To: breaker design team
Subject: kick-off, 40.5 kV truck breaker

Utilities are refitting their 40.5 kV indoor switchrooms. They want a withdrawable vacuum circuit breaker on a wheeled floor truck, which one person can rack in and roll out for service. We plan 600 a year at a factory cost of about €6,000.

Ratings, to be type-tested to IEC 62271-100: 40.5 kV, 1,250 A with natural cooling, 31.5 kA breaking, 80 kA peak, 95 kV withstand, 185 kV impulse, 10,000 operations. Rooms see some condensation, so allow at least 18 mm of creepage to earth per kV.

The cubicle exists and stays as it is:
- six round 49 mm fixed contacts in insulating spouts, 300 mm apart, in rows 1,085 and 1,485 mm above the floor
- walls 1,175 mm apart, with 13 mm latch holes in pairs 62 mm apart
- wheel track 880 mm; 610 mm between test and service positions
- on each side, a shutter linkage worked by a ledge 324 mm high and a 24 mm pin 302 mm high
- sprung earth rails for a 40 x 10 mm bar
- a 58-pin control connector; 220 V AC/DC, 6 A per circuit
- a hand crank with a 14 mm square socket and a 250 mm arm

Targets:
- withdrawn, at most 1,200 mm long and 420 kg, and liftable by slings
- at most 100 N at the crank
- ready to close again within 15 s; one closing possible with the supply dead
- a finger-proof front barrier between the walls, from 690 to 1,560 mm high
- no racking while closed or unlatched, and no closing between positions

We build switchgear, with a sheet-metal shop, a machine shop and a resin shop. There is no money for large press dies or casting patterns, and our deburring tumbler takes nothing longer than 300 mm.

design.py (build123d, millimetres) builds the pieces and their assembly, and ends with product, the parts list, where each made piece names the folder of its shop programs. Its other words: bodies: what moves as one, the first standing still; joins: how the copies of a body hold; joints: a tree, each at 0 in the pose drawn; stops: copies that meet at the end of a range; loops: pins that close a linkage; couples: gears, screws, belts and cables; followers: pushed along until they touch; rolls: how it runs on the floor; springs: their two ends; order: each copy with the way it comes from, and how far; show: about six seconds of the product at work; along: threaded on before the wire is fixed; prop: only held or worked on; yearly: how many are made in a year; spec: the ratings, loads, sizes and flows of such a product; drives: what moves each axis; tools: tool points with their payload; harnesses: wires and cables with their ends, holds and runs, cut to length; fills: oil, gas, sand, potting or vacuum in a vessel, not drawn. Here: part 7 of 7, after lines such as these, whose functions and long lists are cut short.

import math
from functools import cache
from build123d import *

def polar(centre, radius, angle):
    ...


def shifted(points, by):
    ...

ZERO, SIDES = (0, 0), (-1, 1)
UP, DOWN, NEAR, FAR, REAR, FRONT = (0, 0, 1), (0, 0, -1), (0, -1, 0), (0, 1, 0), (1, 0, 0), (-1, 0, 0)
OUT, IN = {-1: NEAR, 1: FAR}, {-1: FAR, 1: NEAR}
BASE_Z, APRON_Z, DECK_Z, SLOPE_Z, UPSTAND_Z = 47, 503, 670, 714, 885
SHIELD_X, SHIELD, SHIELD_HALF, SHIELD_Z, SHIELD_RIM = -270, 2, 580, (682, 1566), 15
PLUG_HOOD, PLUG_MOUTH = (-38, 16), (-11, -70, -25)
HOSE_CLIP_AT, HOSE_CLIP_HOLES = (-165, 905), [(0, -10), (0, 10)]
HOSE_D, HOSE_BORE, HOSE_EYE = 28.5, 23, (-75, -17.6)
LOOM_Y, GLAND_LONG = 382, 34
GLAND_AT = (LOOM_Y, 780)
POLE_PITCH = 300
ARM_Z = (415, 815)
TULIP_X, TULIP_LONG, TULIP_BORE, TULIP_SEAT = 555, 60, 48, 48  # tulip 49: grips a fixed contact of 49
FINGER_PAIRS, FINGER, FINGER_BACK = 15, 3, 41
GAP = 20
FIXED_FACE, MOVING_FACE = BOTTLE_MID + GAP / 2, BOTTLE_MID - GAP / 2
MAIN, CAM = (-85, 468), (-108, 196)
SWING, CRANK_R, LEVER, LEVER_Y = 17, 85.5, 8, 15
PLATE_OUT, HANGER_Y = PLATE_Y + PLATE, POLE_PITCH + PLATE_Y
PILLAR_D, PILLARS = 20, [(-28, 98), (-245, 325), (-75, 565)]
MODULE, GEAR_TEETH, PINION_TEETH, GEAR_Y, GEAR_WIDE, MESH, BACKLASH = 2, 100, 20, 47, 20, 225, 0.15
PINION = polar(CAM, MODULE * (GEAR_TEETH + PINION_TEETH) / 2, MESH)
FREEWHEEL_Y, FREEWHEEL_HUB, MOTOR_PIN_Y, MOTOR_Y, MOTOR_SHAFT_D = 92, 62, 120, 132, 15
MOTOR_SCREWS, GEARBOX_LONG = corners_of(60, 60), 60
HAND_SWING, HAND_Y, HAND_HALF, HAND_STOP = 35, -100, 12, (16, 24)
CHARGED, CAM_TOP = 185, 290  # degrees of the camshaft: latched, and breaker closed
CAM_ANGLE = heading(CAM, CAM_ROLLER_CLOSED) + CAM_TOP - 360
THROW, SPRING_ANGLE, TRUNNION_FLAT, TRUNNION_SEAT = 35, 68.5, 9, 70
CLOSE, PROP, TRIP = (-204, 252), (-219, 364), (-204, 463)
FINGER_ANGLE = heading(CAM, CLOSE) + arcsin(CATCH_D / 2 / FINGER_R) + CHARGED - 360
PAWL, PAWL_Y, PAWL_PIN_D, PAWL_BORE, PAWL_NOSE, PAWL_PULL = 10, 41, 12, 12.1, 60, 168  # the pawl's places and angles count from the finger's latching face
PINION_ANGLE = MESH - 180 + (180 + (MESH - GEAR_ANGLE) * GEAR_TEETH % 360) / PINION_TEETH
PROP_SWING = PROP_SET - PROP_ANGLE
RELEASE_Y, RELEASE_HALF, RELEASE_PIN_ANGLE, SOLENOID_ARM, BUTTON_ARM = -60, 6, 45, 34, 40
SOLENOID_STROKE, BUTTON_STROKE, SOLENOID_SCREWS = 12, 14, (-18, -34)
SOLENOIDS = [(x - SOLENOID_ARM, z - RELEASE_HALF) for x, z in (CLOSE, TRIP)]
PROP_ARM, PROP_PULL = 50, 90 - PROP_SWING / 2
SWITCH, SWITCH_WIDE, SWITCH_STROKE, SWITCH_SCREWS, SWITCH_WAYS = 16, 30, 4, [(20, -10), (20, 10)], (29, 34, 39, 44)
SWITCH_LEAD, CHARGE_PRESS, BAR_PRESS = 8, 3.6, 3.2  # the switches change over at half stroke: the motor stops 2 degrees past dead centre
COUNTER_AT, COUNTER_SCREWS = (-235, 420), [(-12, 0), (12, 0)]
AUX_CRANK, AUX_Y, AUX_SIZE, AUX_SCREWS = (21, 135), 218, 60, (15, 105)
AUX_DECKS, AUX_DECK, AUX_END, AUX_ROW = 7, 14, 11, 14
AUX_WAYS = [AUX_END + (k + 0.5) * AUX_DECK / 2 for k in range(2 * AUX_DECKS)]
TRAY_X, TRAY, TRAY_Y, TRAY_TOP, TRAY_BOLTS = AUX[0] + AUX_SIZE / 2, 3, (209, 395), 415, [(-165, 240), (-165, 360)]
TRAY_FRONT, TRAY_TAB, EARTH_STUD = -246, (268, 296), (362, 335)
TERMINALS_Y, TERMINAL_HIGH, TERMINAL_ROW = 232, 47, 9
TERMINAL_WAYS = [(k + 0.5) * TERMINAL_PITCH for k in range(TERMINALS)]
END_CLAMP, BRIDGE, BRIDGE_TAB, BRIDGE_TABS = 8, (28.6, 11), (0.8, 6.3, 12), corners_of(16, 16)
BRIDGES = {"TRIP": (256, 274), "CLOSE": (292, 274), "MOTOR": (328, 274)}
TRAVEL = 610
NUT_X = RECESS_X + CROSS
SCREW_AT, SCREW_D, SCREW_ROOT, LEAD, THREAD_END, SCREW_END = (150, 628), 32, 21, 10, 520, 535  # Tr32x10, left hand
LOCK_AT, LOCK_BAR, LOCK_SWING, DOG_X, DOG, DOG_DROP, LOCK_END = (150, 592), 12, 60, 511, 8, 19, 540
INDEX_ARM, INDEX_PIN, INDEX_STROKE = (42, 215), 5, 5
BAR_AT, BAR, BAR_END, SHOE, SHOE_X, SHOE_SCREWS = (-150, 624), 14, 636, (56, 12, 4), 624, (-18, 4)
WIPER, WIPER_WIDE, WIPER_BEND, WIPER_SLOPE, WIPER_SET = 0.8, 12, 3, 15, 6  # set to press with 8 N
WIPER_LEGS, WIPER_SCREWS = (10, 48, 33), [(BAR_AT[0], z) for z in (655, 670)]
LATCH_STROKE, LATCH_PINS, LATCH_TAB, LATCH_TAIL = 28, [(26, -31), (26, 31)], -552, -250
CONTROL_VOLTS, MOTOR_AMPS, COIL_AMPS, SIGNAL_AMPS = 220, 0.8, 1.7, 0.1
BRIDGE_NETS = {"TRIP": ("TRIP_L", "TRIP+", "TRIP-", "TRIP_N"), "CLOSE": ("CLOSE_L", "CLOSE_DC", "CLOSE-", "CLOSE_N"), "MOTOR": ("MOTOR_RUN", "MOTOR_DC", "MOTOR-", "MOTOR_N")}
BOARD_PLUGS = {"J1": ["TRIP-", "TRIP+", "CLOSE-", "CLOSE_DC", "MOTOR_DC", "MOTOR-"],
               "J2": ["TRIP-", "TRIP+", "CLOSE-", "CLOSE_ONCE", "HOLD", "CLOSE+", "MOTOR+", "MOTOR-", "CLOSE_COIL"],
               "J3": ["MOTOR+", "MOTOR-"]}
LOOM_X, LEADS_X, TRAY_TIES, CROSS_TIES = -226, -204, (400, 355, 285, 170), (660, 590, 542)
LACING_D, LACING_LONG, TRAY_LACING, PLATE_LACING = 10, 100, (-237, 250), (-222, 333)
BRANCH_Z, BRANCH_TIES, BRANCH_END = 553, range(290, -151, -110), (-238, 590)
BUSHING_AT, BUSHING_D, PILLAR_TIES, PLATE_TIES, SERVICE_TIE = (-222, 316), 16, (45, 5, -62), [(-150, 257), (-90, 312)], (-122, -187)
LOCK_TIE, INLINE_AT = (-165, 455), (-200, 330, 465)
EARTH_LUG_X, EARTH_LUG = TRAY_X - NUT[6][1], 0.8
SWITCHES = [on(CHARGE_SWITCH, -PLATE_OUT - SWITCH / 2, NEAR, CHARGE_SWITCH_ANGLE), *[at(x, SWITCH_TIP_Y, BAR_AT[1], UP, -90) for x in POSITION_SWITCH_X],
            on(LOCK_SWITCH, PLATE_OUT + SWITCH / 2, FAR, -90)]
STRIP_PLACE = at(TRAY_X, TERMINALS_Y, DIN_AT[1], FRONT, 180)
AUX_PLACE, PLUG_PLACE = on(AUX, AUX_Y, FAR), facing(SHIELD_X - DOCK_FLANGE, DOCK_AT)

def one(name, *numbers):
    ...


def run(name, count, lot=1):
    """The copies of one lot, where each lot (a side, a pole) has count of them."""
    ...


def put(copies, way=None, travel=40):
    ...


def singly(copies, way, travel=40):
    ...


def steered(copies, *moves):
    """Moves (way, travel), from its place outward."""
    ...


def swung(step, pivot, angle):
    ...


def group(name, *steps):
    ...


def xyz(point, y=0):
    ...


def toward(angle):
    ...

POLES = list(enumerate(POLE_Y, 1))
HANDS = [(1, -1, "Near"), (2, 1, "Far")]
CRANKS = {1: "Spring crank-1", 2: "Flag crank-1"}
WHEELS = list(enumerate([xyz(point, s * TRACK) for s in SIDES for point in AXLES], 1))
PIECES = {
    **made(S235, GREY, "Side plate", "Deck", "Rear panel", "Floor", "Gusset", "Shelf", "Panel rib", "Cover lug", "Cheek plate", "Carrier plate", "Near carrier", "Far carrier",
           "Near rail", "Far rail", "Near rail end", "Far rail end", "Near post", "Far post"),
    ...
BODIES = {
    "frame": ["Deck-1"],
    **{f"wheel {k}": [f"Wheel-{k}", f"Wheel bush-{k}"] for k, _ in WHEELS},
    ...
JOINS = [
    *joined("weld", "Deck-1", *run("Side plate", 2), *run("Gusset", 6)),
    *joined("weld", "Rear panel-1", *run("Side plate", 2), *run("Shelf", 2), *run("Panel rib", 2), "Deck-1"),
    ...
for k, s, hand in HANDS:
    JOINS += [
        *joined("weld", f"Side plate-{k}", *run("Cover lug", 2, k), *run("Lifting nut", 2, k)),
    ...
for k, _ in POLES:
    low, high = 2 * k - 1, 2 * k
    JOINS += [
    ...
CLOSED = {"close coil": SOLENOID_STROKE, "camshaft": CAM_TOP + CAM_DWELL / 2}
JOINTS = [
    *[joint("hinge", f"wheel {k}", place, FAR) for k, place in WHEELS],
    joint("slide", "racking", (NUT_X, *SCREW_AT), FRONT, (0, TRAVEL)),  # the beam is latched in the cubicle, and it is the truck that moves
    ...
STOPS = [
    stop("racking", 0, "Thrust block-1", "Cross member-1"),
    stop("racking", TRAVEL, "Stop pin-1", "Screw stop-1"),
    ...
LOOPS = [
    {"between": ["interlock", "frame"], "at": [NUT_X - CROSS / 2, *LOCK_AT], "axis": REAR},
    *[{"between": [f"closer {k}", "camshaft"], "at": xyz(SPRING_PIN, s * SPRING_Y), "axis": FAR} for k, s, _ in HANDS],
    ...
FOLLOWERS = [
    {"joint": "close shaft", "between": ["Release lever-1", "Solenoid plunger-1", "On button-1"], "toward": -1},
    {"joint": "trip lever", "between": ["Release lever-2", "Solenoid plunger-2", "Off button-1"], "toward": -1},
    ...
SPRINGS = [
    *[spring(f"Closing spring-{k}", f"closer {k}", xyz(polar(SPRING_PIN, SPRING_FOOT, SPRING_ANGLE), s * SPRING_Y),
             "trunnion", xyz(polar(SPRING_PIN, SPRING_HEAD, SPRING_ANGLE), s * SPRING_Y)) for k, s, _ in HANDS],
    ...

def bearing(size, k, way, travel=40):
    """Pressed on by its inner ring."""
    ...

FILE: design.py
def pole_steps(k):
    low, high = 2 * k - 1, 2 * k
    return [
        group(f"moving end {k}", put(f"Moving stem-{k}"), put(f"Stem insert-{low}", DOWN), put(f"Moving contact-{k}", UP), put(f"Bellows shield-{k}", DOWN, 150),
              put(f"Bellows-{k}", DOWN, 150), put(f"End shield-{low}", DOWN, 80), put(f"Bottle lid-{low}", DOWN, 80)),
        group(f"fixed end {k}", put(f"Bottle lid-{high}"), put(f"End shield-{high}", DOWN), put(f"Getter-{k}", DOWN), put(f"Fixed stem-{k}", DOWN, 70),
              put(f"Stem insert-{high}", UP), put(f"Contact-{k}", DOWN)),
        group(f"vapour shield {k}", put(f"Vapour shield-{low}"), put(f"Shield ring-{k}", UP), put(f"Vapour shield-{high}", UP)),
        group(f"interrupter {k}", put(f"@moving end {k}"), put(f"Ceramic-{low}", UP, 130), put(f"@vapour shield {k}", UP, 90),
              put(f"Ceramic-{high}", UP, 90), put(f"@fixed end {k}", UP, 130)),
        group(f"adjuster {k}", put(f"Adjusting stud-{k}"), put(f"Cup nut-{k}", UP), put(f"Eye nut-{k}", DOWN), put(f"Rod eye-{k}", DOWN)),
        group(f"push rod {k}", put(f"Rod stud-{low}"), put(f"Rod stud-{high}", UP), {"put": [f"Insulating rod-{k}"], "in_place": "poured"},
              put(f"Cup cap-{k}", DOWN, 60), put(f"Spring piston-{k}", DOWN), put(f"Contact spring-{k}", DOWN), put(f"Spring cup-{k}", DOWN, 140),
              put(f"@adjuster {k}", DOWN)),
        group(f"link {k}", put(f"Flexible link-{k}"), *singly([f"Stem washer-{low}", f"Stem disc-{low}"], REAR, 80)),  # contact grease holds the washers until the stud is in
        group(f"pole {k}", put(f"@interrupter {k}"), put(f"Stem guide-{k}", DOWN, 100), {"put": [f"Cushion-{k}"], "in_place": "poured"}, put(f"Upper terminal-{k}", UP),
              *singly([f"Stem washer-{high}", f"Stem disc-{high}", f"Terminal screw-{k}"], UP, 90),
              put(f"Terminal cap-{k}", UP), put(f"Lower terminal-{k}", REAR, 60), put(run("Foot insert", 4, k), DOWN), {"put": [f"Pole body-{k}"], "in_place": "poured"},
              put(f"@link {k}", DOWN, 460), put(run("Link washer", 2, k), DOWN, 420), put(run("Link screw", 2, k), DOWN, 420),
              put(f"@push rod {k}", DOWN, 480)),
    ]


def side_groups(k, s, hand):
    out, back = OUT[s], IN[s]
    return [
        group(f"side {k}", put(f"Side plate-{k}"), put(run("Lifting nut", 2, k) + run("Cover lug", 2, k), back)),
        group(f"inner gusset {k}", put(f"Gusset-{k + 2}"), put(run("Plate nut", 3, k), out)),
        group(f"outer gusset {k}", put(f"Gusset-{5 * k - 4}"), put(run("Hanger nut", 3, k), out)),
        *[group(f"wheel {n}", put(f"Wheel-{n}"), put(f"Wheel bush-{n}", out)) for n in (2 * k - 1, 2 * k)],
        group(f"carrier {k}", put(f"{hand} carrier-1"), *([put("Block nut-1", back)] if s < 0 else []), put(f"Carrier plate-{k}", back), *[put(f"@wheel {n}", DOWN, 120) for n in (2 * k - 1, 2 * k)],
              put(run("Wheel axle", 2, k), out, 60), put(run("Axle clip", 2, k), DOWN)),
        group(f"opener {k}", put(f"Opening rod-{k}"), put(f"Opening nut-{k}", UP), put(f"Opening eye-{k}", UP), put(f"Spring bracket-{k}", DOWN, 210),
              put(f"Opening seat-{k + 2}", DOWN, 210), put(f"Opening spring-{k}", DOWN, 190), put(f"Opening seat-{k}", DOWN, 60), *singly(one("Seat nut", k, k + 2), DOWN)),
        group(f"rail {k}", put(f"{hand} rail-1"), put(f"{hand} rail end-1", UP, 70), put(run("Leg nut", 2, k), out, 100),
              put(f"Shutter pin-{k}", out), put(f"Shutter pin screw-{k}", back, 110)),
        group(f"roller {k}", put(f"Roller-{k}"), put(f"Needle cage-{k}", out)),
        group(f"backstop {k}", put(f"Backstop arm-{k}"), put([f"Backstop outer ring-{k}", f"Backstop inner ring-{k}"], NEAR), put(f"Arm key-{k}", NEAR)),
        group(f"crank {k}", put(f"Crank hub-{k}"), put(f"Shaft lever-{k}", back), put(run("Crank plate", 2, k), out, 110)),
        group(f"hanger {k}", put(f"Hanger-{k}"), put(f"End housing-{k}", back)),
        group(f"plate {k}", put(f"Mechanism plate-{k}"),
              put([*one("Big housing", k, k + 2), f"Small housing-{k}", *run("Latch bush", 2, k), f"Prop bush-{k}", f"Trunnion bush-{k}", f"Snap bushing-{k}", f"Lock anchor-{k}"], back)),
        group(f"spring crank {k}", put(CRANKS[k]), put(f"Spring pin-{k}", out)),
        group(f"closer {k}", put(f"Spring eye-{k}"), put(f"Closing seat-{k}", toward(SPRING_ANGLE)), put(f"Closing spring-{k}", toward(SPRING_ANGLE)),
              put(f"Closing seat-{k + 2}", toward(SPRING_ANGLE))),
        group(f"slide {k}", put(f"Latch slide-{k}"), put(run("Latch pin", 2, k), out), put(run("Latch nut", 2, k), back), put(f"Slide anchor-{k}", REAR)),
    ]


def truck_steps(k, s):
    out, back = OUT[s], IN[s]
    return [
        put(f"@carrier {k}", out), put(run("Carrier screw", 4, k), out, 70), *singly(run("Carrier nut", 4, k), back),
        put(run("Rail spacer", 2, k), out), *singly(run("Spacer bolt", 2, k), back), put(f"@rail {k}", out, 100), put(run("Rail bolt", 2, k), out, 60),
        *singly(run("Leg washer", 2, k) + run("Leg bolt", 2, k), back),
    ]


def outboard_steps(k, s):
    out = OUT[s]
    return [
        *singly([*run("Pillar bolt", 2, k), f"Plate foot-{k}"], out, 25), steered(f"Foot bolt-{k}", (out, 31), (REAR, 70)),
        put(f"@spring crank {k}", out, 120), put(f"Crank dowel-{k}", toward(SPRING_ANGLE - 90), 70),
        put(f"@closer {k}", out, 320), put(f"Eye clip-{k}", FRONT), put(f"Spring rod-{k}", toward(SPRING_ANGLE), 290),
        put(f"@crank {k}", out, 220), bearing("End", k, out), put(f"Hub screw-{k}", FRONT), put(f"@hanger {k}", out),
    ]


def post_steps(k, s, hand):
    out, back = OUT[s], IN[s]
    return [
        put([f"Cheek plate-{k}", f"{hand} post-1"], out), put(run("Post washer", 2, 2 * k - 1), out), put(run("Cheek bolt", 2, k) + run("Post bolt", 2, k), out),
        put(run("Post washer", 2, 2 * k), back), put(run("Post nut", 2, k), back), put(run("Lifting pin", 2, k), out),
    ]


def latch_steps(k, s, hand):
    return [
        steered(f"@slide {k}", (IN[s], 40), (REAR, 60)), put(f"Latch handle-{k}", FRONT), put(f"{hand} latch tail-1", REAR, 60), put(run("Handle screw", 2, k), REAR, 60),
        put(f"Tail screw-{k}", FRONT), put(one("Spacer", 2 * k, 2 * k + 1), REAR, 60), put(f"Slide keeper-{k}", REAR, 60), put(f"Keeper anchor-{k}", REAR, 60),
        put(run("Keeper bolt", 2, k), FRONT), put(run("Keeper nut", 2, k), REAR, 60), put(f"Latch spring-{k}", REAR, 60),
        put(f"Lock plunger-{k}", FRONT, 80), *singly([f"{name}-{k}" for name in ("Lock spring", "Plunger washer")], REAR, 60), put(f"Plunger clip-{k}", OUT[s]),
    ]


# Coil springs go in at their fitted length: a jig presses or stretches them
ORDER = [
    *[step for hand in HANDS for step in side_groups(*hand)],
    *[step for k, _ in POLES for step in pole_steps(k)],
    group("housing", put("Deck-1"), put(one("Gusset", 2, 5), DOWN, 180), *[put(f"@{which} gusset {k}", DOWN, 180) for which in ("inner", "outer") for k in (1, 2)],
          put("Rear panel-1", DOWN), put(run("Panel rib", 2), FRONT), put(run("Shelf", 2), FRONT), put("Floor-1", FRONT), put("@side 1", NEAR), put("@side 2", FAR)),
    group("main shaft", put("Main shaft-1"), put("Roller lever-1", NEAR, 400), put("Roller lever-2", FAR, 400), put("@roller 1", DOWN), put("@roller 2", FRONT),
          put(run("Lever pin", 2), NEAR, 60), put(run("Lever clip", 2), FRONT), put("Bar lifter-1", NEAR), bearing("Big", 1, NEAR, 330), bearing("Big", 2, FAR, 330)),
    group("gear", put("Charging gear-1"), put("Ratchet wheel-1", NEAR), put(run("Ratchet pin", 4), NEAR)),
    group("pawl", put("Charging pawl-1"), put("Pawl post-1", toward(FINGER_ANGLE + PAWL_PULL - 90))),
    group("finger", put("Stop finger-1"), put(["Pawl pin-1", "Pawl anchor-1"], FAR), put("@pawl", FAR), put("Return spring-3", FAR)),
    group("camshaft", put("Camshaft-1"), put(["Cam key-1", "Gear key-1"], toward(CAM_ANGLE)), put("Cam-1", NEAR, 130), put("Cam spacer-1", NEAR, 120), put("@finger", FAR, 100),
          put("Backstop key-1", toward(CAM_ANGLE)), *singly(["@backstop 1", "@backstop 2", "Backstop spacer-1"], NEAR, 100),
          put("Gear bush-1", FAR, 80), put("@gear", FAR, 90), bearing("Big", 3, NEAR, 50), bearing("Big", 4, FAR, 50)),
    group("pinion", put("Pinion shaft-1"), put("Pinion key-1", toward(PINION_ANGLE)), put("Pinion-1", FAR, 90),
          *[step for k, s, _ in HANDS for step in (bearing("Small", k, OUT[s]), put(f"Freewheel spacer-{k}", OUT[s]))], put(run("Freewheel key", 2), toward(PINION_ANGLE))),
    group("hand lever", put("Hand lever-1"), put(["Freewheel outer ring-1", "Freewheel inner ring-1"], FAR), put("Ring key-1", FAR)),
    group("prop", put("Prop shaft-1"), put("Trip prop-1", FAR, 120)),
    group("buffers", put("Buffer block-1"), put(run("Buffer nut", 2), DOWN), put(run("Prop buffer", 2), DOWN)),
    group("close shaft", put("Close shaft-1"), put("Release lever-1", NEAR, 70), put("Release pin-1", toward(RELEASE_PIN_ANGLE))),
    group("trip shaft", put("Trip shaft-1"), put("Release lever-2", NEAR, 70), put("Release pin-2", toward(RELEASE_PIN_ANGLE))),
    group("motor", put(["Motor case-1", "Motor shaft-1"]), put("Motor coupling-1", NEAR), put("Drive pin-1", toward(PINION_ANGLE), 70),
          *singly(["Motor freewheel-1", "Ring key-2"], NEAR)),
    group("drive side", put("@plate 2"), put([*run("Motor spacer", 4), "Counter-1", *run("Flag rest", 2), "Spacer-1", "Lacing bar-2"], FAR), put("@motor", FAR, 60),
          put([*run("Motor screw", 4), *run("Counter screw", 2), "Lacing screw-2"], NEAR, 80), put("Charge flag-1", FAR, 120), put("Shoulder screw-1", FAR),
          put(one("Spacer", 6, 7), NEAR), put("Interlock slide-1", NEAR, 60), put([*one("Shoulder screw", 3, 4), "Lock post-2"], NEAR), put("Latch spring-4", NEAR),
          put(["Limit switch-4", "Switch plunger-4"], FAR), put(run("Switch screw", 2, 4), FAR)),
    group("mechanism", put("@plate 1"), put([*run("Hand stop", 2), *run("Return anchor", 2), "Prop anchor-1"], NEAR), put(run("Stop bolt", 2), FAR),
          *[put([f"Solenoid-{k}", f"Solenoid plunger-{k}"], FAR) for k in (1, 2)],
          put(run("Solenoid screw", 4), NEAR), put(["Limit switch-1", "Switch plunger-1"], NEAR), put(run("Switch screw", 2), NEAR),
          put(one("Spacer", 8, 9), FAR), put("Close bar-1", FAR), put([*one("Shoulder screw", 5, 6), "Lock post-1"], FAR), put("Latch spring-3", FAR),
          put("@close shaft", FAR, 200), put("@trip shaft", FAR, 200), swung(put("@prop", FAR, 200), PROP, PROP_SWING + 2), put("@camshaft", FAR, 220),
          steered("@pinion", (FAR, 40), (FRONT, 100)), put("Blocking arm-1", FAR), put("Blocking pin-1", FRONT),
          swung(put("@main shaft", FAR, 580), MAIN, SWING + 5), put([*run("Plate pillar", 3), "Trunnion bar-1"], FAR, 120), put("@drive side", FAR, 340),
          put("Gear guard-1", FRONT, 170), put(run("Guard screw", 2), NEAR), put(run("Return arm", 2), FRONT, 80), put("Prop arm-1", toward(PROP_PULL + 90), 110),
          put([*run("Return spring", 2), "Prop spring-1"], NEAR), put("@buffers", NEAR), put(run("Buffer screw", 2), NEAR),
          put("@hand lever", NEAR), put("Freewheel clip-1", NEAR),
          *[step for k, s, _ in HANDS for step in outboard_steps(k, s)]),
    group("damper", put(["Damper-1", "Damper plunger-1"]), put("Shelf nut-3", DOWN, 50)),
    group("rubber stop", put("Rubber stop-1"), put("Shelf nut-4", DOWN, 50)),
    group("terminals", put("DIN rail-1"), put("Terminal strip-1", NEAR, 170), put("End clamp-2", FAR, 50)),
    group("control tray", put("Control tray-1"), put(run("Tray clinch nut", 5), REAR), put(["Auxiliary switch-1", "Auxiliary rotor-1"], FRONT), put(run("Auxiliary screw", 2), REAR),
          put("Earth stud-1", REAR), *singly(["Earth nut-1", "Earth washer-1", "Earth nut-2", "@terminals"], FRONT, 120), put(run("DIN screw", 2) + run("Board pillar", 4), FRONT, 120),
          put(["Control board-1", *run("Rectifier", 3)], FRONT, 120), put(run("Board screw", 4) + run("Rectifier screw", 3), FRONT, 120), put(["End clamp-1", "Switch link-1"], NEAR),
          put(["Link clip-1", "Lacing bar-1"], FRONT), put("Lacing screw-1", FAR)),
    group("interlock", put("Interlock tube-1"), put("Interlock lever-1", REAR), put("Lifter pin-1", FRONT)),
    group("switch bracket", put("Switch bracket-1"), put(run("Switch clinch nut", 4), DOWN),
          *[put([f"Limit switch-{k}", f"Switch plunger-{k}"], UP) for k in (2, 3)], put(one("Switch screw", 3, 4, 5, 6), UP)),
    group("cross member", put("Cross member-1"), put(run("Cheek nut", 4), REAR), put(run("Bracket clinch nut", 2), FRONT),
          put("Lead nut-1", REAR, 60), put(run("Nut pillar", 4), REAR, 100), put(run("Pillar nut", 4), FRONT),
          put("@interlock", REAR, 120), put("Screw steady-1", REAR), put("Screw stop-1", REAR), put(run("Steady screw", 2), REAR, 50),
          put("@switch bracket", REAR, 60), put(run("Switch bracket screw", 2), REAR, 180), put("Earth wiper-1", REAR), put(run("Wiper screw", 2), REAR)),
    group("thrust block", put("Thrust block-1"), put("Thrust bush-1", FRONT, 60), put("Thrust bush-2", REAR), put("Lead screw-1", REAR, 80), put("Screw collar-1", FRONT, 50),
          put("Collar pin-1", FAR)),
    group("beam", put("Beam-1"), put(run("Beam end", 2) + run("Beam strip", 2), REAR, 60), put("Padlock staple-1", FRONT), *[step for hand in HANDS for step in latch_steps(*hand)],
          put("@thrust block", REAR, 60), put("Position bar-1", REAR, 60), put([*run("Thrust screw", 2), "Bar screw-1", "Shutter stop-1"], FRONT),
          put("Interlock bar-1", REAR, 100), put("Crank shutter-1", FRONT), put("Bar nut-1", FRONT), put(["Index body-1", "Index pin-1"], FRONT)),
    group("racking unit", put("@cross member"), {**put("@beam", FRONT, 940), "aside": {"Switch plunger-2": [0, -BAR_PRESS, 0]}},
          put("Interlock gate-1", (0, *polar(ZERO, 1, -LOCK_SWING)), 60), put(run("Gate screw", 2), REAR), put("Stop pin-1", UP)),
    group("window rim", put("Window rim-1"), put(run("Rim clinch nut", 4), REAR)),
    group("shield", put("Shield-1"), put(run("Shield clinch nut", 4), REAR), put("@window rim", REAR),
          put(["Window frame-1", "Plug dock-1", "Hose clip-1", "Hose gland-1"], FRONT), *singly(["Window pane-1", "Window frame-2"], FRONT),
          put(run("Window screw", 4) + run("Dock screw", 4) + run("Hose clip screw", 2), FRONT), put([*run("Hose clip nut", 2), "Gland nut-1"], REAR)),
    group("cover", put("Front cover-1"), put(["Button bezel-1", "On button-1"], FRONT, 70), put(["Button bezel-2", "Off button-1"], FRONT, 70),
          put(run("Button nut", 2) + run("Indicator pane", 3), REAR, 70)),

    put("@housing"),
    *[step for k, s, _ in HANDS for step in truck_steps(k, s)],
    put("Earth bar-1", REAR, 400), put(run("Earth disc", 4), UP), put(run("Earth bolt", 4), UP), put(run("Cup guide", 3), UP), put(run("Guide clip", 3), DOWN, 30),
    *singly(["@opener 1", "@opener 2", "Overtravel stop-1"], FRONT, 320), put(run("Bracket washer", 4) + run("Overtravel washer", 2), REAR),
    put(run("Bracket bolt", 4) + run("Overtravel screw", 2), REAR),
    *singly(["@damper", "@rubber stop"], UP, 50), put(run("Shelf nut", 2), DOWN),
    put("@mechanism", FRONT, 320),
    *[put(run("Plate bolt", 3, k) + run("Hanger bolt", 3, k), IN[s]) for k, s, _ in HANDS], put(run("Gusset shim", 4), FRONT, 100),
    put(run("Floor washer", 4), DOWN, 20), put(run("Floor bolt", 4), DOWN, 20),
    *[put(f"@pole {k}", UP, 260) for k, _ in POLES], put(run("Pole washer", 12), DOWN, 20), put(run("Pole screw", 12), DOWN, 26),
    steered("Lever pin-3", (NEAR, 55), (UP, 140), (REAR, 140)), put("Lever clip-3", FRONT, 25),
    steered("Crank pin-1", (NEAR, 68), (DOWN, 62), (FRONT, 300)), steered("Crank pin-2", (NEAR, 68), (UP, 60), (FRONT, 300)), put(run("Crank clip", 2), FRONT, 25),
    put("@control tray", FRONT, 160), put(run("Tray bolt", 2), UP, 20), put(run("Tray washer", 2), DOWN, 20), put(run("Tray nut", 2), DOWN, 20), put("Shoulder screw-2", FAR),
    put(run("Arm stud", 6), REAR), put(run("Arm", 6), REAR, 430), put(run("Arm sleeve", 6), REAR, 430), put(run("Boss cap", 6), REAR, 450),
    put(run("Arm head", 6), REAR, 60), put(run("Arm washer", 6), REAR), put(run("Arm disc", 6), REAR), put(run("Arm nut", 6), REAR), put(run("Tulip ring", 12), REAR, 60),
    *[put(run("Tulip finger", 6, k + 1), (0, *polar(ZERO, 1, 360 * (k // 2) / FINGER_PAIRS)), 30) for k in range(2 * FINGER_PAIRS)],
    {"put": run("Garter spring", 24), "in_place": "opened"},  # closed rings, rolled over the fingers on a cone
    put("@racking unit", FRONT, 940), steered(run("Cheek shim", 2), (DOWN, 205), (FRONT, 120)),
    put("Position flag-1", FRONT, 130), steered(run("Flag screw", 2), (NEAR, 55), (FRONT, 130)),
    *[step for hand in HANDS for step in post_steps(*hand)],
    put("Stop dog-1", REAR), put(["Bar nut-2", "Dog stud-1"], REAR), put("Dog nut-1", REAR), put("Bar shoe-1", DOWN), put(run("Shoe screw", 2), UP),
    put("@shield", FRONT, 100), put(run("Shield washer", 6), FRONT), put(run("Shield screw", 6), FRONT), put(run("Shield washer", 6, 2), REAR, 14), put(run("Shield nut", 6), REAR, 14),
    put("Control plug-1", FRONT), put(run("Plug screw", 2), FRONT, 90),
    put("@cover", FRONT, 100), put(run("Cover washer", 4), FRONT), put(run("Cover screw", 4), FRONT),
    put("Side block-1", NEAR), put("Block washer-1", NEAR), put("Block bolt-1", NEAR), put("End block-1", REAR), put("Block screw-1", FAR),
]


def terminals(copy, place, out, points):
    """Wire ends in ferrules, at the named points of a bought unit that stands at place."""
    pins = {str(name): (place * Pos(*point)).position for name, point in points}
    first, *_, last = pins.values()
    return {"on": copy, "by": "ferrule", "at": (first + last) / 2, "out": (place * Pos(*out)).position - place.position, "row": (last - first).normalized(), "pins": pins,
            "fitted_in_place": True}

def strip_row(row, ways):
    return terminals("Terminal strip-1", STRIP_PLACE, UP, [(k, (TERMINAL_WAYS[k - 1], -row * TERMINAL_ROW, TERMINAL_HIGH)) for k in ways])


def bridge_tabs(k, middle):
    """Alternating current on tabs 1 and 4, plus on 2, minus on 3."""
    x = TRAY_X - BRIDGE[1] - BRIDGE_TAB[2]
    return {"on": f"Rectifier-{k}", "by": "spade 6.3", "at": (x, *middle), "out": FRONT, "row": FAR,
            "pins": {str(n): (x, *tab) for n, tab in enumerate(shifted(BRIDGE_TABS, middle), 1)}}


def auxiliary_row(row, decks, digits):
    names = [f"{deck + 1}{digit}" for deck in range(decks) for digit in digits]
    return terminals("Auxiliary switch-1", AUX_PLACE, FRONT, [(name, (-AUX_SIZE / 2, -row * AUX_ROW, z)) for name, z in zip(names, AUX_WAYS)])


def switch_side(k, s):
    names = (11, 12, 21, 22) if s < 0 else (33, 34, 43, 44)
    return terminals(f"Limit switch-{k}", SWITCHES[k - 1], (0, s, 0), [(name, (u, s * SWITCH_WIDE / 2, 0)) for name, u in zip(names, SWITCH_WAYS)])


def leads(copy, place, out):
    return {"on": copy, "by": "lead", "at": place, "out": out, "row": REAR, "pitch": 3}


def tie(copy, place, along):
    return {"tie": copy, "at": place, "along": along}


def laced(k, angle, y, bundle):
    """A tie that holds a bundle of that diameter on one side of a lacing bar."""
    return tie(f"Lacing bar-{k}", xyz(polar((TRAY_LACING, PLATE_LACING)[k - 1], (LACING_D + bundle) / 2, angle), y), NEAR)


def amps(net):
    return MOTOR_AMPS if net.startswith("MOTOR") else COIL_AMPS if net.startswith(("TRIP", "CLOSE")) else SIGNAL_AMPS


def wire(net, start, end):
    return [net, start, end, f"1 mm2 {'blue' if net.endswith('-') else 'black'}", amps(net)]


def landed(row, *wires):
    """Wires (net, other end) on the terminal strip's ways of their nets."""
    return [wire(net, f"{row}.{STRIP_NETS.index(net) + 1}", end) for net, end in wires]


# Supplies: 220 V AC/DC from the cubicle, each through its own 6 A breaker there, by the control plug, hose and gland to the terminal strip.
# Motor 0.8 A: charge switch NC, bridge, fuse, J3. The counter lies across the motor, and counts each recharge.
# Closing coil 1.7 A: bridge, fuse, anti-pumping relay NC, test or service switch, charge switch NO, lock switch NO (open while the shutter is), auxiliary NC.
# The auxiliary NC breaks it, and a varistor on the board lies across the coil. The relay picks up through an auxiliary NO and holds itself.
# Trip coil 1.7 A: bridge, auxiliary NO. Signals to the plug: charged, test, service, and five NO and five NC auxiliary contacts.
# Earth: the bar under the floor, and the plug's core to the stud on the tray; toothed washers lead on to shield and cover, the wiper to the beam.
STRIP_NETS = ["MOTOR+", "MOTOR-", "CLOSE_COIL", "CLOSE-", "TRIP_COIL", "TRIP-", "MOTOR_L", "MOTOR_RUN", "CLOSE_RACKED", "CLOSE_READY", "CHARGED_1", "CHARGED_2",
              "TRIP_L", "TRIP_N", "CLOSE_L", "CLOSE_N", "MOTOR_N", "TEST_1", "TEST_2", "SERVICE_1", "SERVICE_2"]
MECHANISM_WAYS, PLUG_WAYS = range(1, 13), range(13, len(STRIP_NETS) + 1)
FREE_CONTACTS = [(f"AUX_{deck}{digit}", f"{row}.{deck}{digit}") for deck in range(1, 6) for row, digits in (("aux_nc", "12"), ("aux_no", "34")) for digit in digits]
PLUG_NETS = ["MOTOR_L", *STRIP_NETS[10:], *[net for net, _ in FREE_CONTACTS]]  # numbered core k lies on pin k of the plug
CORE = {net: f"jacket.{k}" for k, net in enumerate([*PLUG_NETS, "PE"], 1)}
TAB = {net: f"{name.lower()}_bridge.{k}" for name, nets in BRIDGE_NETS.items() for k, net in enumerate(nets, 1)}
HOSE = f"conduit {HOSE_BORE}"
RACKING_NETS = ["PE", "CLOSE_ONCE", "CLOSE_RACKED", "TEST_1", "TEST_2", "SERVICE_1", "SERVICE_2"]
INLINE = {net: f"inline.{k}" for k, net in enumerate(RACKING_NETS, 1)}
INLINE_PAIR = {"by": f"pluggable 5.08 {len(RACKING_NETS)}", "at": INLINE_AT, "row": FAR}

CONTROL_LOOM = {  # its three ties on the cross member pass through slots, and are drawn tight from the front
    "name": "Control loom", "after": "Plug screw-2",
    "ends": {
        "plug": {"on": "Plug dock-1", "drawn": "Control plug-1", "by": "heavy-duty 58", "amps": 10, "fitted_in_place": True, "out": DOWN,
                 "at": (PLUG_PLACE * Pos(*PLUG_MOUTH)).position},
        "jacket": {"by": "strip", "at": (SHIELD_X + 22, *GLAND_AT), "along": REAR},
        "earth": {"on": "Earth nut-1", "by": "ring M6", "at": (EARTH_LUG_X, *EARTH_STUD), "out": UP, "row": FRONT},
        "aux_no": auxiliary_row(1, AUX_DECKS, "34"), "aux_nc": auxiliary_row(-1, AUX_DECKS - 1, "12"),
        "strip_in": strip_row(1, PLUG_WAYS), "strip_out": strip_row(-1, PLUG_WAYS), "strip_drive": strip_row(-1, MECHANISM_WAYS),
        **{f"{name.lower()}_bridge": bridge_tabs(k, middle) for k, (name, middle) in enumerate(BRIDGES.items(), 1)},
        "feed": {"board": "Control board-1", "ref": "J1"}, "dc": {"board": "Control board-1", "ref": "J2"},
        "inline": {**INLINE_PAIR, "out": DOWN, "mates": "Racking loom.inline"},
    },
    "holds": {
        "clip": {"by": "Hose clip-1", "at": (SHIELD_X + HOSE_EYE[1], HOSE_CLIP_AT[0], HOSE_CLIP_AT[1] + HOSE_EYE[0]), "along": FAR},
        "gland": {"by": "Hose gland-1", "at": (SHIELD_X - GLAND_LONG + 12, *GLAND_AT), "along": REAR},
        **{f"cross{k}": tie("Cross member-1", (NUT_X + 11, LOOM_Y, z), DOWN) for k, z in enumerate(CROSS_TIES, 1)},
        **{f"tray{k}": tie("Control tray-1", (LOOM_X, LOOM_Y - 1, z), DOWN) for k, z in enumerate(TRAY_TIES, 1)},
        "bar": laced(1, 0, 332, 20),
    },
    "runs": [
        {"via": ["plug", 216, [-297, -275, 855], "clip", 640, [-345, 100, 808], [-392, 300, 782], "gland"], "cover": HOSE},  # parked; out of its clip it gives the racking travel
        ["gland", 44, "jacket"],
        {"via": ["jacket", 146, [-214, 382, 752], "cross1", 71, "cross2", 49, "cross3", 146, "tray1"], "cover": "spiral"},
        {"via": ["tray1", 46, "tray2", 71, "tray3", 117, "tray4"], "cover": "ties"},
        ["tray1", 130, [-200, 370, 365], [-160, 362, 375], "earth"],
        ["tray1", 145, [-232, 330, 355], "aux_no"],
        ["tray2", 148, [-236, 330, 320], "aux_nc"],
        ["tray3", 115, [-215, 345, 232], "strip_in"],
        ["tray3", 105, [-210, 358, 260], "motor_bridge"],
        ["tray3", 74, [-226, 364, 255], "bar"],
        ["bar", 106, [-220, 275, 262], "trip_bridge"],
        ["bar", 76, [-216, 296, 262], "close_bridge"],
        ["bar", 118, [-238, 282, 232], [-230, 265, 213], "strip_drive"],
        ["tray4", 115, [-222, 340, 205], "strip_out"],
        ["tray4", 135, [-220, 340, 140], "feed"],
        ["tray4", 150, [-220, 350, 105], "dc"],
        ["tray1", 150, [-220, 356, 374], "inline"],
    ],
    "cables": [{"kind": "34G1 control cable", "d": 18, "from": "plug", "to": "jacket",
                "cores": [*[[net, str(k), str(k), "black", amps(net)] for k, net in enumerate(PLUG_NETS, 1)], ["PE", "58", str(len(CORE)), "green-yellow"]]}],
    "wires": [
        ["PE", CORE["PE"], "earth.1", "1 mm2 green-yellow"], ["PE", "earth.1", INLINE["PE"], "1.5 mm2 green-yellow"],
        *[wire(net, CORE[net], end) for net, end in FREE_CONTACTS],
        *landed("strip_in", *[(STRIP_NETS[k - 1], CORE[STRIP_NETS[k - 1]]) for k in PLUG_WAYS]),
        *landed("strip_out", *[(net, TAB[net]) for net in STRIP_NETS[len(MECHANISM_WAYS):] if net in TAB], *[(net, INLINE[net]) for net in RACKING_NETS[3:]]),
        *landed("strip_drive", *[(net, CORE[net]) for net in ("MOTOR_L", "CHARGED_1", "CHARGED_2")], ("MOTOR_RUN", TAB["MOTOR_RUN"]), ("MOTOR+", "dc.7"), ("MOTOR-", "dc.8"),
                ("CLOSE_RACKED", INLINE["CLOSE_RACKED"]), ("CLOSE_READY", "aux_nc.61"), ("CLOSE_COIL", "aux_nc.62"), ("CLOSE-", "dc.3"), ("TRIP_COIL", "aux_no.64"), ("TRIP-", "dc.1")),
        *[wire(net, TAB[net], f"feed.{k}") for k, net in enumerate(BOARD_PLUGS["J1"], 1)],
        wire("TRIP+", "dc.2", "aux_no.63"), wire("CLOSE_ONCE", "dc.4", INLINE["CLOSE_ONCE"]),
        wire("CLOSE+", "dc.6", "aux_no.73"), wire("HOLD", "aux_no.74", "dc.5"), wire("CLOSE_COIL", "aux_nc.62", "dc.9"),
    ],
}

RACKING_LOOM = {  # wired and tied on the bench; it is plugged in below the cross member, behind the cover
    "name": "Racking loom", "after": "Wiper screw-2",
    "ends": {
        "inline": {**INLINE_PAIR, "out": UP, "mates": "Control loom.inline", "after": CONTROL_LOOM["after"]},
        "wiper": {"on": "Earth wiper-1", "by": "ring M4", "at": (NUT_X + WIPER, *WIPER_SCREWS[1]), "out": NEAR, "row": REAR},
        "test": switch_side(2, -1), "service": switch_side(3, -1),
    },
    "holds": {
        **{f"branch{k}": tie("Cross member-1", (NUT_X + 4.5, y, BRANCH_Z), NEAR) for k, y in enumerate(BRANCH_TIES, 1)},
        "switches": tie("Cross member-1", (NUT_X + 4.5, *BRANCH_END), UP),
        "bracket": tie("Switch bracket-1", (*SERVICE_TIE, BAR_AT[1] - SWITCH / 2 + 3.5), REAR),
    },
    "runs": [
        {"via": ["inline", 148, [-174, 332, 515], [-190, 326, 548], "branch1", 112, "branch2", 112, "branch3", 112, "branch4", 112, "branch5", 117, [-215, -222, 556], "switches"],
         "cover": "sleeve"},
        ["switches", 135, [-214, -228, 645], [-215, -195, 667], "wiper"],
        ["switches", 85, [-208, -215, 626], "test"],
        ["switches", 145, [-190, -232, 632], [-150, -212, 624], "bracket", 32, "service"],
    ],
    "wires": [
        ["PE", INLINE["PE"], "wiper.1", "1.5 mm2 green-yellow"],
        *[wire(net, INLINE[net], end) for net, end in zip(RACKING_NETS[1:], ("test.11", "test.12", "test.21", "test.22", "service.21", "service.22"))],
        wire("CLOSE_ONCE", "test.11", "service.11"), wire("CLOSE_RACKED", "test.12", "service.12"),
    ],
}

MECHANISM_LOOM = {
    "name": "Mechanism loom", "after": "Shoulder screw-2",
    "ends": {
        "strip": strip_row(1, MECHANISM_WAYS[2:]),
        **{name: leads(f"Solenoid-{k}", (x, RELEASE_Y + 20, z - 35), FAR) for k, (name, (x, z)) in enumerate(zip(("close_coil", "trip_coil"), SOLENOIDS), 1)},
        "charge_no": switch_side(1, 1), "charge_nc": switch_side(1, -1), "lock": switch_side(4, 1),
    },
    "holds": {
        "tab": tie("Control tray-1", (LOOM_X, TRAY_Y[0] + TRAY + 5.5, TRAY_TIES[2]), UP), "bar": laced(2, -90, 150, 11),
        **{f"pillar{k}": tie("Plate pillar-2", xyz(polar(PILLARS[1], 15, -20), y), NEAR) for k, y in enumerate(PILLAR_TIES, 1)},
        **{f"plate{k}": tie("Mechanism plate-1", xyz(point, -PLATE_OUT - 4.5), REAR) for k, point in enumerate(PLATE_TIES, 1)},
        "bar_root": laced(2, 0, 112, 5), "far_plate": tie("Mechanism plate-2", xyz(LOCK_TIE, PLATE_OUT + 3), UP),
    },
    "runs": [
        ["strip", 105, [-226, 245, 240], "tab"],
        {"via": ["tab", 90, [-224, 198, 316], "bar", 108, xyz(BUSHING_AT, PLATE_OUT), "pillar1", 41, "pillar2", 68, "pillar3",
                 149, xyz(BUSHING_AT, -PLATE_OUT), [-210, -108, 295], [-185, -94, 262], "plate1"], "cover": "sleeve"},
        ["bar", 42, "bar_root", 150, [-188, 95, 365], "far_plate", 95, [-174, 94, 520], "lock"],
        ["pillar2", 135, [-232, -18, 290], [-238, -20, 230], "close_coil"],
        ["pillar2", 130, [-236, -20, 342], [-246, -22, 380], "trip_coil"],
        ["plate1", 80, [-112, -93, 280], "charge_no"],
        ["plate1", 90, [-122, -91, 288], "plate2", 120, [-50, -93, 306], [-26, -93, 272], "charge_nc"],
    ],
    "wires": landed("strip", ("CLOSE_COIL", "close_coil.1"), ("CLOSE-", "close_coil.2"),
                    ("TRIP_COIL", "trip_coil.1"), ("TRIP-", "trip_coil.2"), ("MOTOR_L", "charge_nc.11"), ("MOTOR_RUN", "charge_nc.12"),
                    ("CLOSE_RACKED", "charge_no.33"), ("CLOSE_READY", "lock.34"), ("CHARGED_1", "charge_no.43"), ("CHARGED_2", "charge_no.44"))
             + [wire("CLOSE_CHARGED", "charge_no.34", "lock.33")],
}

COUNTER_LEADS = {
    "name": "Counter leads", "after": "Shoulder screw-2",
    "ends": {"counter": leads("Counter-1", xyz(COUNTER_AT, PLATE_OUT + 30), FAR), "strip": strip_row(1, MECHANISM_WAYS[:2])},
    "holds": {"tab": tie("Control tray-1", (LEADS_X, TRAY_Y[0] + TRAY + 3, TRAY_TIES[2]), UP), "bar": laced(2, 90, 172, 6)},
    "runs": [["strip", 70, [-205, 226, 245], "tab"], {"via": ["tab", 88, [-214, 203, 330], "bar", 120, [-228, 145, 365], [-233, 140, 405], "counter"], "cover": "sleeve"}],
    "wires": landed("strip", ("MOTOR+", "counter.1"), ("MOTOR-", "counter.2")),
}

MOTOR_LEADS = {
    "name": "Motor leads", "after": "Shoulder screw-2",
    "ends": {"motor": leads("Motor case-1", (PINION[0] - 25, MOTOR_Y + GEARBOX_LONG, PINION[1] + 20), FAR), "board": {"board": "Control board-1", "ref": "J3"}},
    "runs": [{"via": ["motor", 115, [-215, 240, 112], "board"], "cover": "sleeve"}],
    "wires": [wire(net, f"board.{k}", f"motor.{k}") for k, net in enumerate(BOARD_PLUGS["J3"], 1)],
}

product = {
    "name": "Withdrawable 40.5 kV vacuum circuit breaker",
    "yearly": 600,
    "pieces": PIECES,
    "bodies": BODIES,
    "joins": JOINS,
    "joints": JOINTS,
    "stops": STOPS,
    "loops": LOOPS,
    "couples": [
        {"follows": "racking", "drive": "lead screw", "ratio": LEAD / 360, "left": True, "between": ["Lead nut-1", "Lead screw-1"]},
        {"follows": "charging gear", "drive": "camshaft", "ratio": 1, "between": ["Ratchet wheel-1", "Charging pawl-1"]},  # in charging; in closing the pawl overruns
        {"follows": "pinion", "drive": "charging gear", "ratio": -GEAR_TEETH / PINION_TEETH, "between": ["Pinion-1", "Charging gear-1"]},
    ],
    "followers": FOLLOWERS,
    "springs": SPRINGS,
    "rolls": {"along": REAR, "wheels": [[f"wheel {k}", f"Wheel-{k}"] for k, _ in WHEELS]},
    "drives": [
        {"joint": "camshaft", "by": ["Motor case-1", "Motor shaft-1"], "rated": 145, "peak": 220, "speed": 24, "brake": True},  # 30 Nm x 5; the backstops hold
        {"joint": "close coil", "by": ["Solenoid-1", "Solenoid plunger-1"], "rated": 80, "peak": 130, "speed": 800, "brake": False},
        {"joint": "trip coil", "by": ["Solenoid-2", "Solenoid plunger-2"], "rated": 80, "peak": 130, "speed": 800, "brake": False},  # 39 N at 70 % of the voltage; the latch needs 27
    ],
    "tools": [{"on": f"Moving contact-{k}", "at": [0, y, DECK_Z + MOVING_FACE], "payload_kg": 0} for k, y in POLES],
    "fills": [{"in": f"Ceramic-{2 * k - 1}", "of": "vacuum", "litres": 1.8} for k, _ in POLES],
    "harnesses": [CONTROL_LOOM, RACKING_LOOM, MECHANISM_LOOM, COUNTER_LEADS, MOTOR_LEADS],
    "order": ORDER,
    "show": [
        {"move": {"latch 1": LATCH_STROKE, "latch 2": LATCH_STROKE}, "seconds": 0.4},
        {"move": {"latch 1": 0, "latch 2": 0, "shutter catch": INDEX_STROKE}, "seconds": 0.3},
        {"move": {"crank shutter": LOCK_SWING}, "seconds": 0.3},
        {"move": {"shutter catch": 0}, "seconds": 0.1},
        {"move": {"lead screw": 360 * TRAVEL / LEAD, "roll": TRAVEL}, "seconds": 2},
        {"move": {"shutter catch": INDEX_STROKE}, "seconds": 0.1},
        {"move": {"crank shutter": 0, "hand lever": HAND_SWING}, "seconds": 0.3},
        {"move": {"shutter catch": 0, "hand lever": 0, "camshaft": HAND_SWING * PINION_TEETH / GEAR_TEETH}, "seconds": 0.2},
        {"move": {"camshaft": CHARGED}, "seconds": 1},
        {"move": {"close coil": SOLENOID_STROKE}, "seconds": 0.3},
        {"move": {**CLOSED, "main shaft": SWING}, "seconds": 0.06},
        {"move": {"prop": PROP_SWING}, "seconds": 0.2},
        {"move": {"close coil": 0}, "seconds": 0.7},
        {"move": {"trip coil": SOLENOID_STROKE}, "seconds": 0.3},
        {"move": {"prop": 0, "camshaft": 360, "main shaft": 0}, "seconds": 0.04},
        {"move": {"trip coil": 0}, "seconds": 0.5},
    ],
    "spec": {
        "volts": 40500, "amps": 1250, "hz": 50, "ka": 31.5, "bil_kv": 185, "watts_lost": 340, "cooling": "AN",  # 72 microhm a pole, with arms and tulips
        "grams": 323000,
        "mates": [["Tulip finger-1", "tulip 49", [TULIP_X + TULIP_LONG, -POLE_PITCH, DECK_Z + ARM_Z[0]], REAR], ["DIN rail-1", "DIN rail"]],
        "work": [
            {"drive": "lead screw", "by": "arm", "out": "racking", "travel": TRAVEL, "newtons": 1500, "rated": 25000},  # 100 N on a crank of 250
            {"drive": "camshaft", "by": "motor", "out": "closer 1", "travel": 2 * THROW, "rated": 145000},
            {"drive": "main shaft", "by": "spring", "out": "contact 2", "travel": GAP},
        ],
        "loads": [
            *[{"on": f"Contact-{k}", "newtons": 4050, "way": UP} for k, _ in POLES],  # contact springs, closed; rod, main shaft and gussets close this force within the deck
            {"on": "Arm head-2", "newtons": 250, "way": FRONT},  # a tulip going on
            {"on": "Lifting pin-1", "newtons": 1800, "way": UP},  # two of four slings carry
            {"on": "Shelf-1", "newtons": 8000, "way": DOWN},  # the damper ending an opening stroke: a blow, not a steady load
            {"joint": "lead screw", "newton_metres": 25},
            {"joint": "camshaft", "newton_metres": 145},
        ],
        "swap": {"pull": FRONT, "grip": "Latch handle-1", "release": "latch 1", "live": False, "tools": True},
    },
}
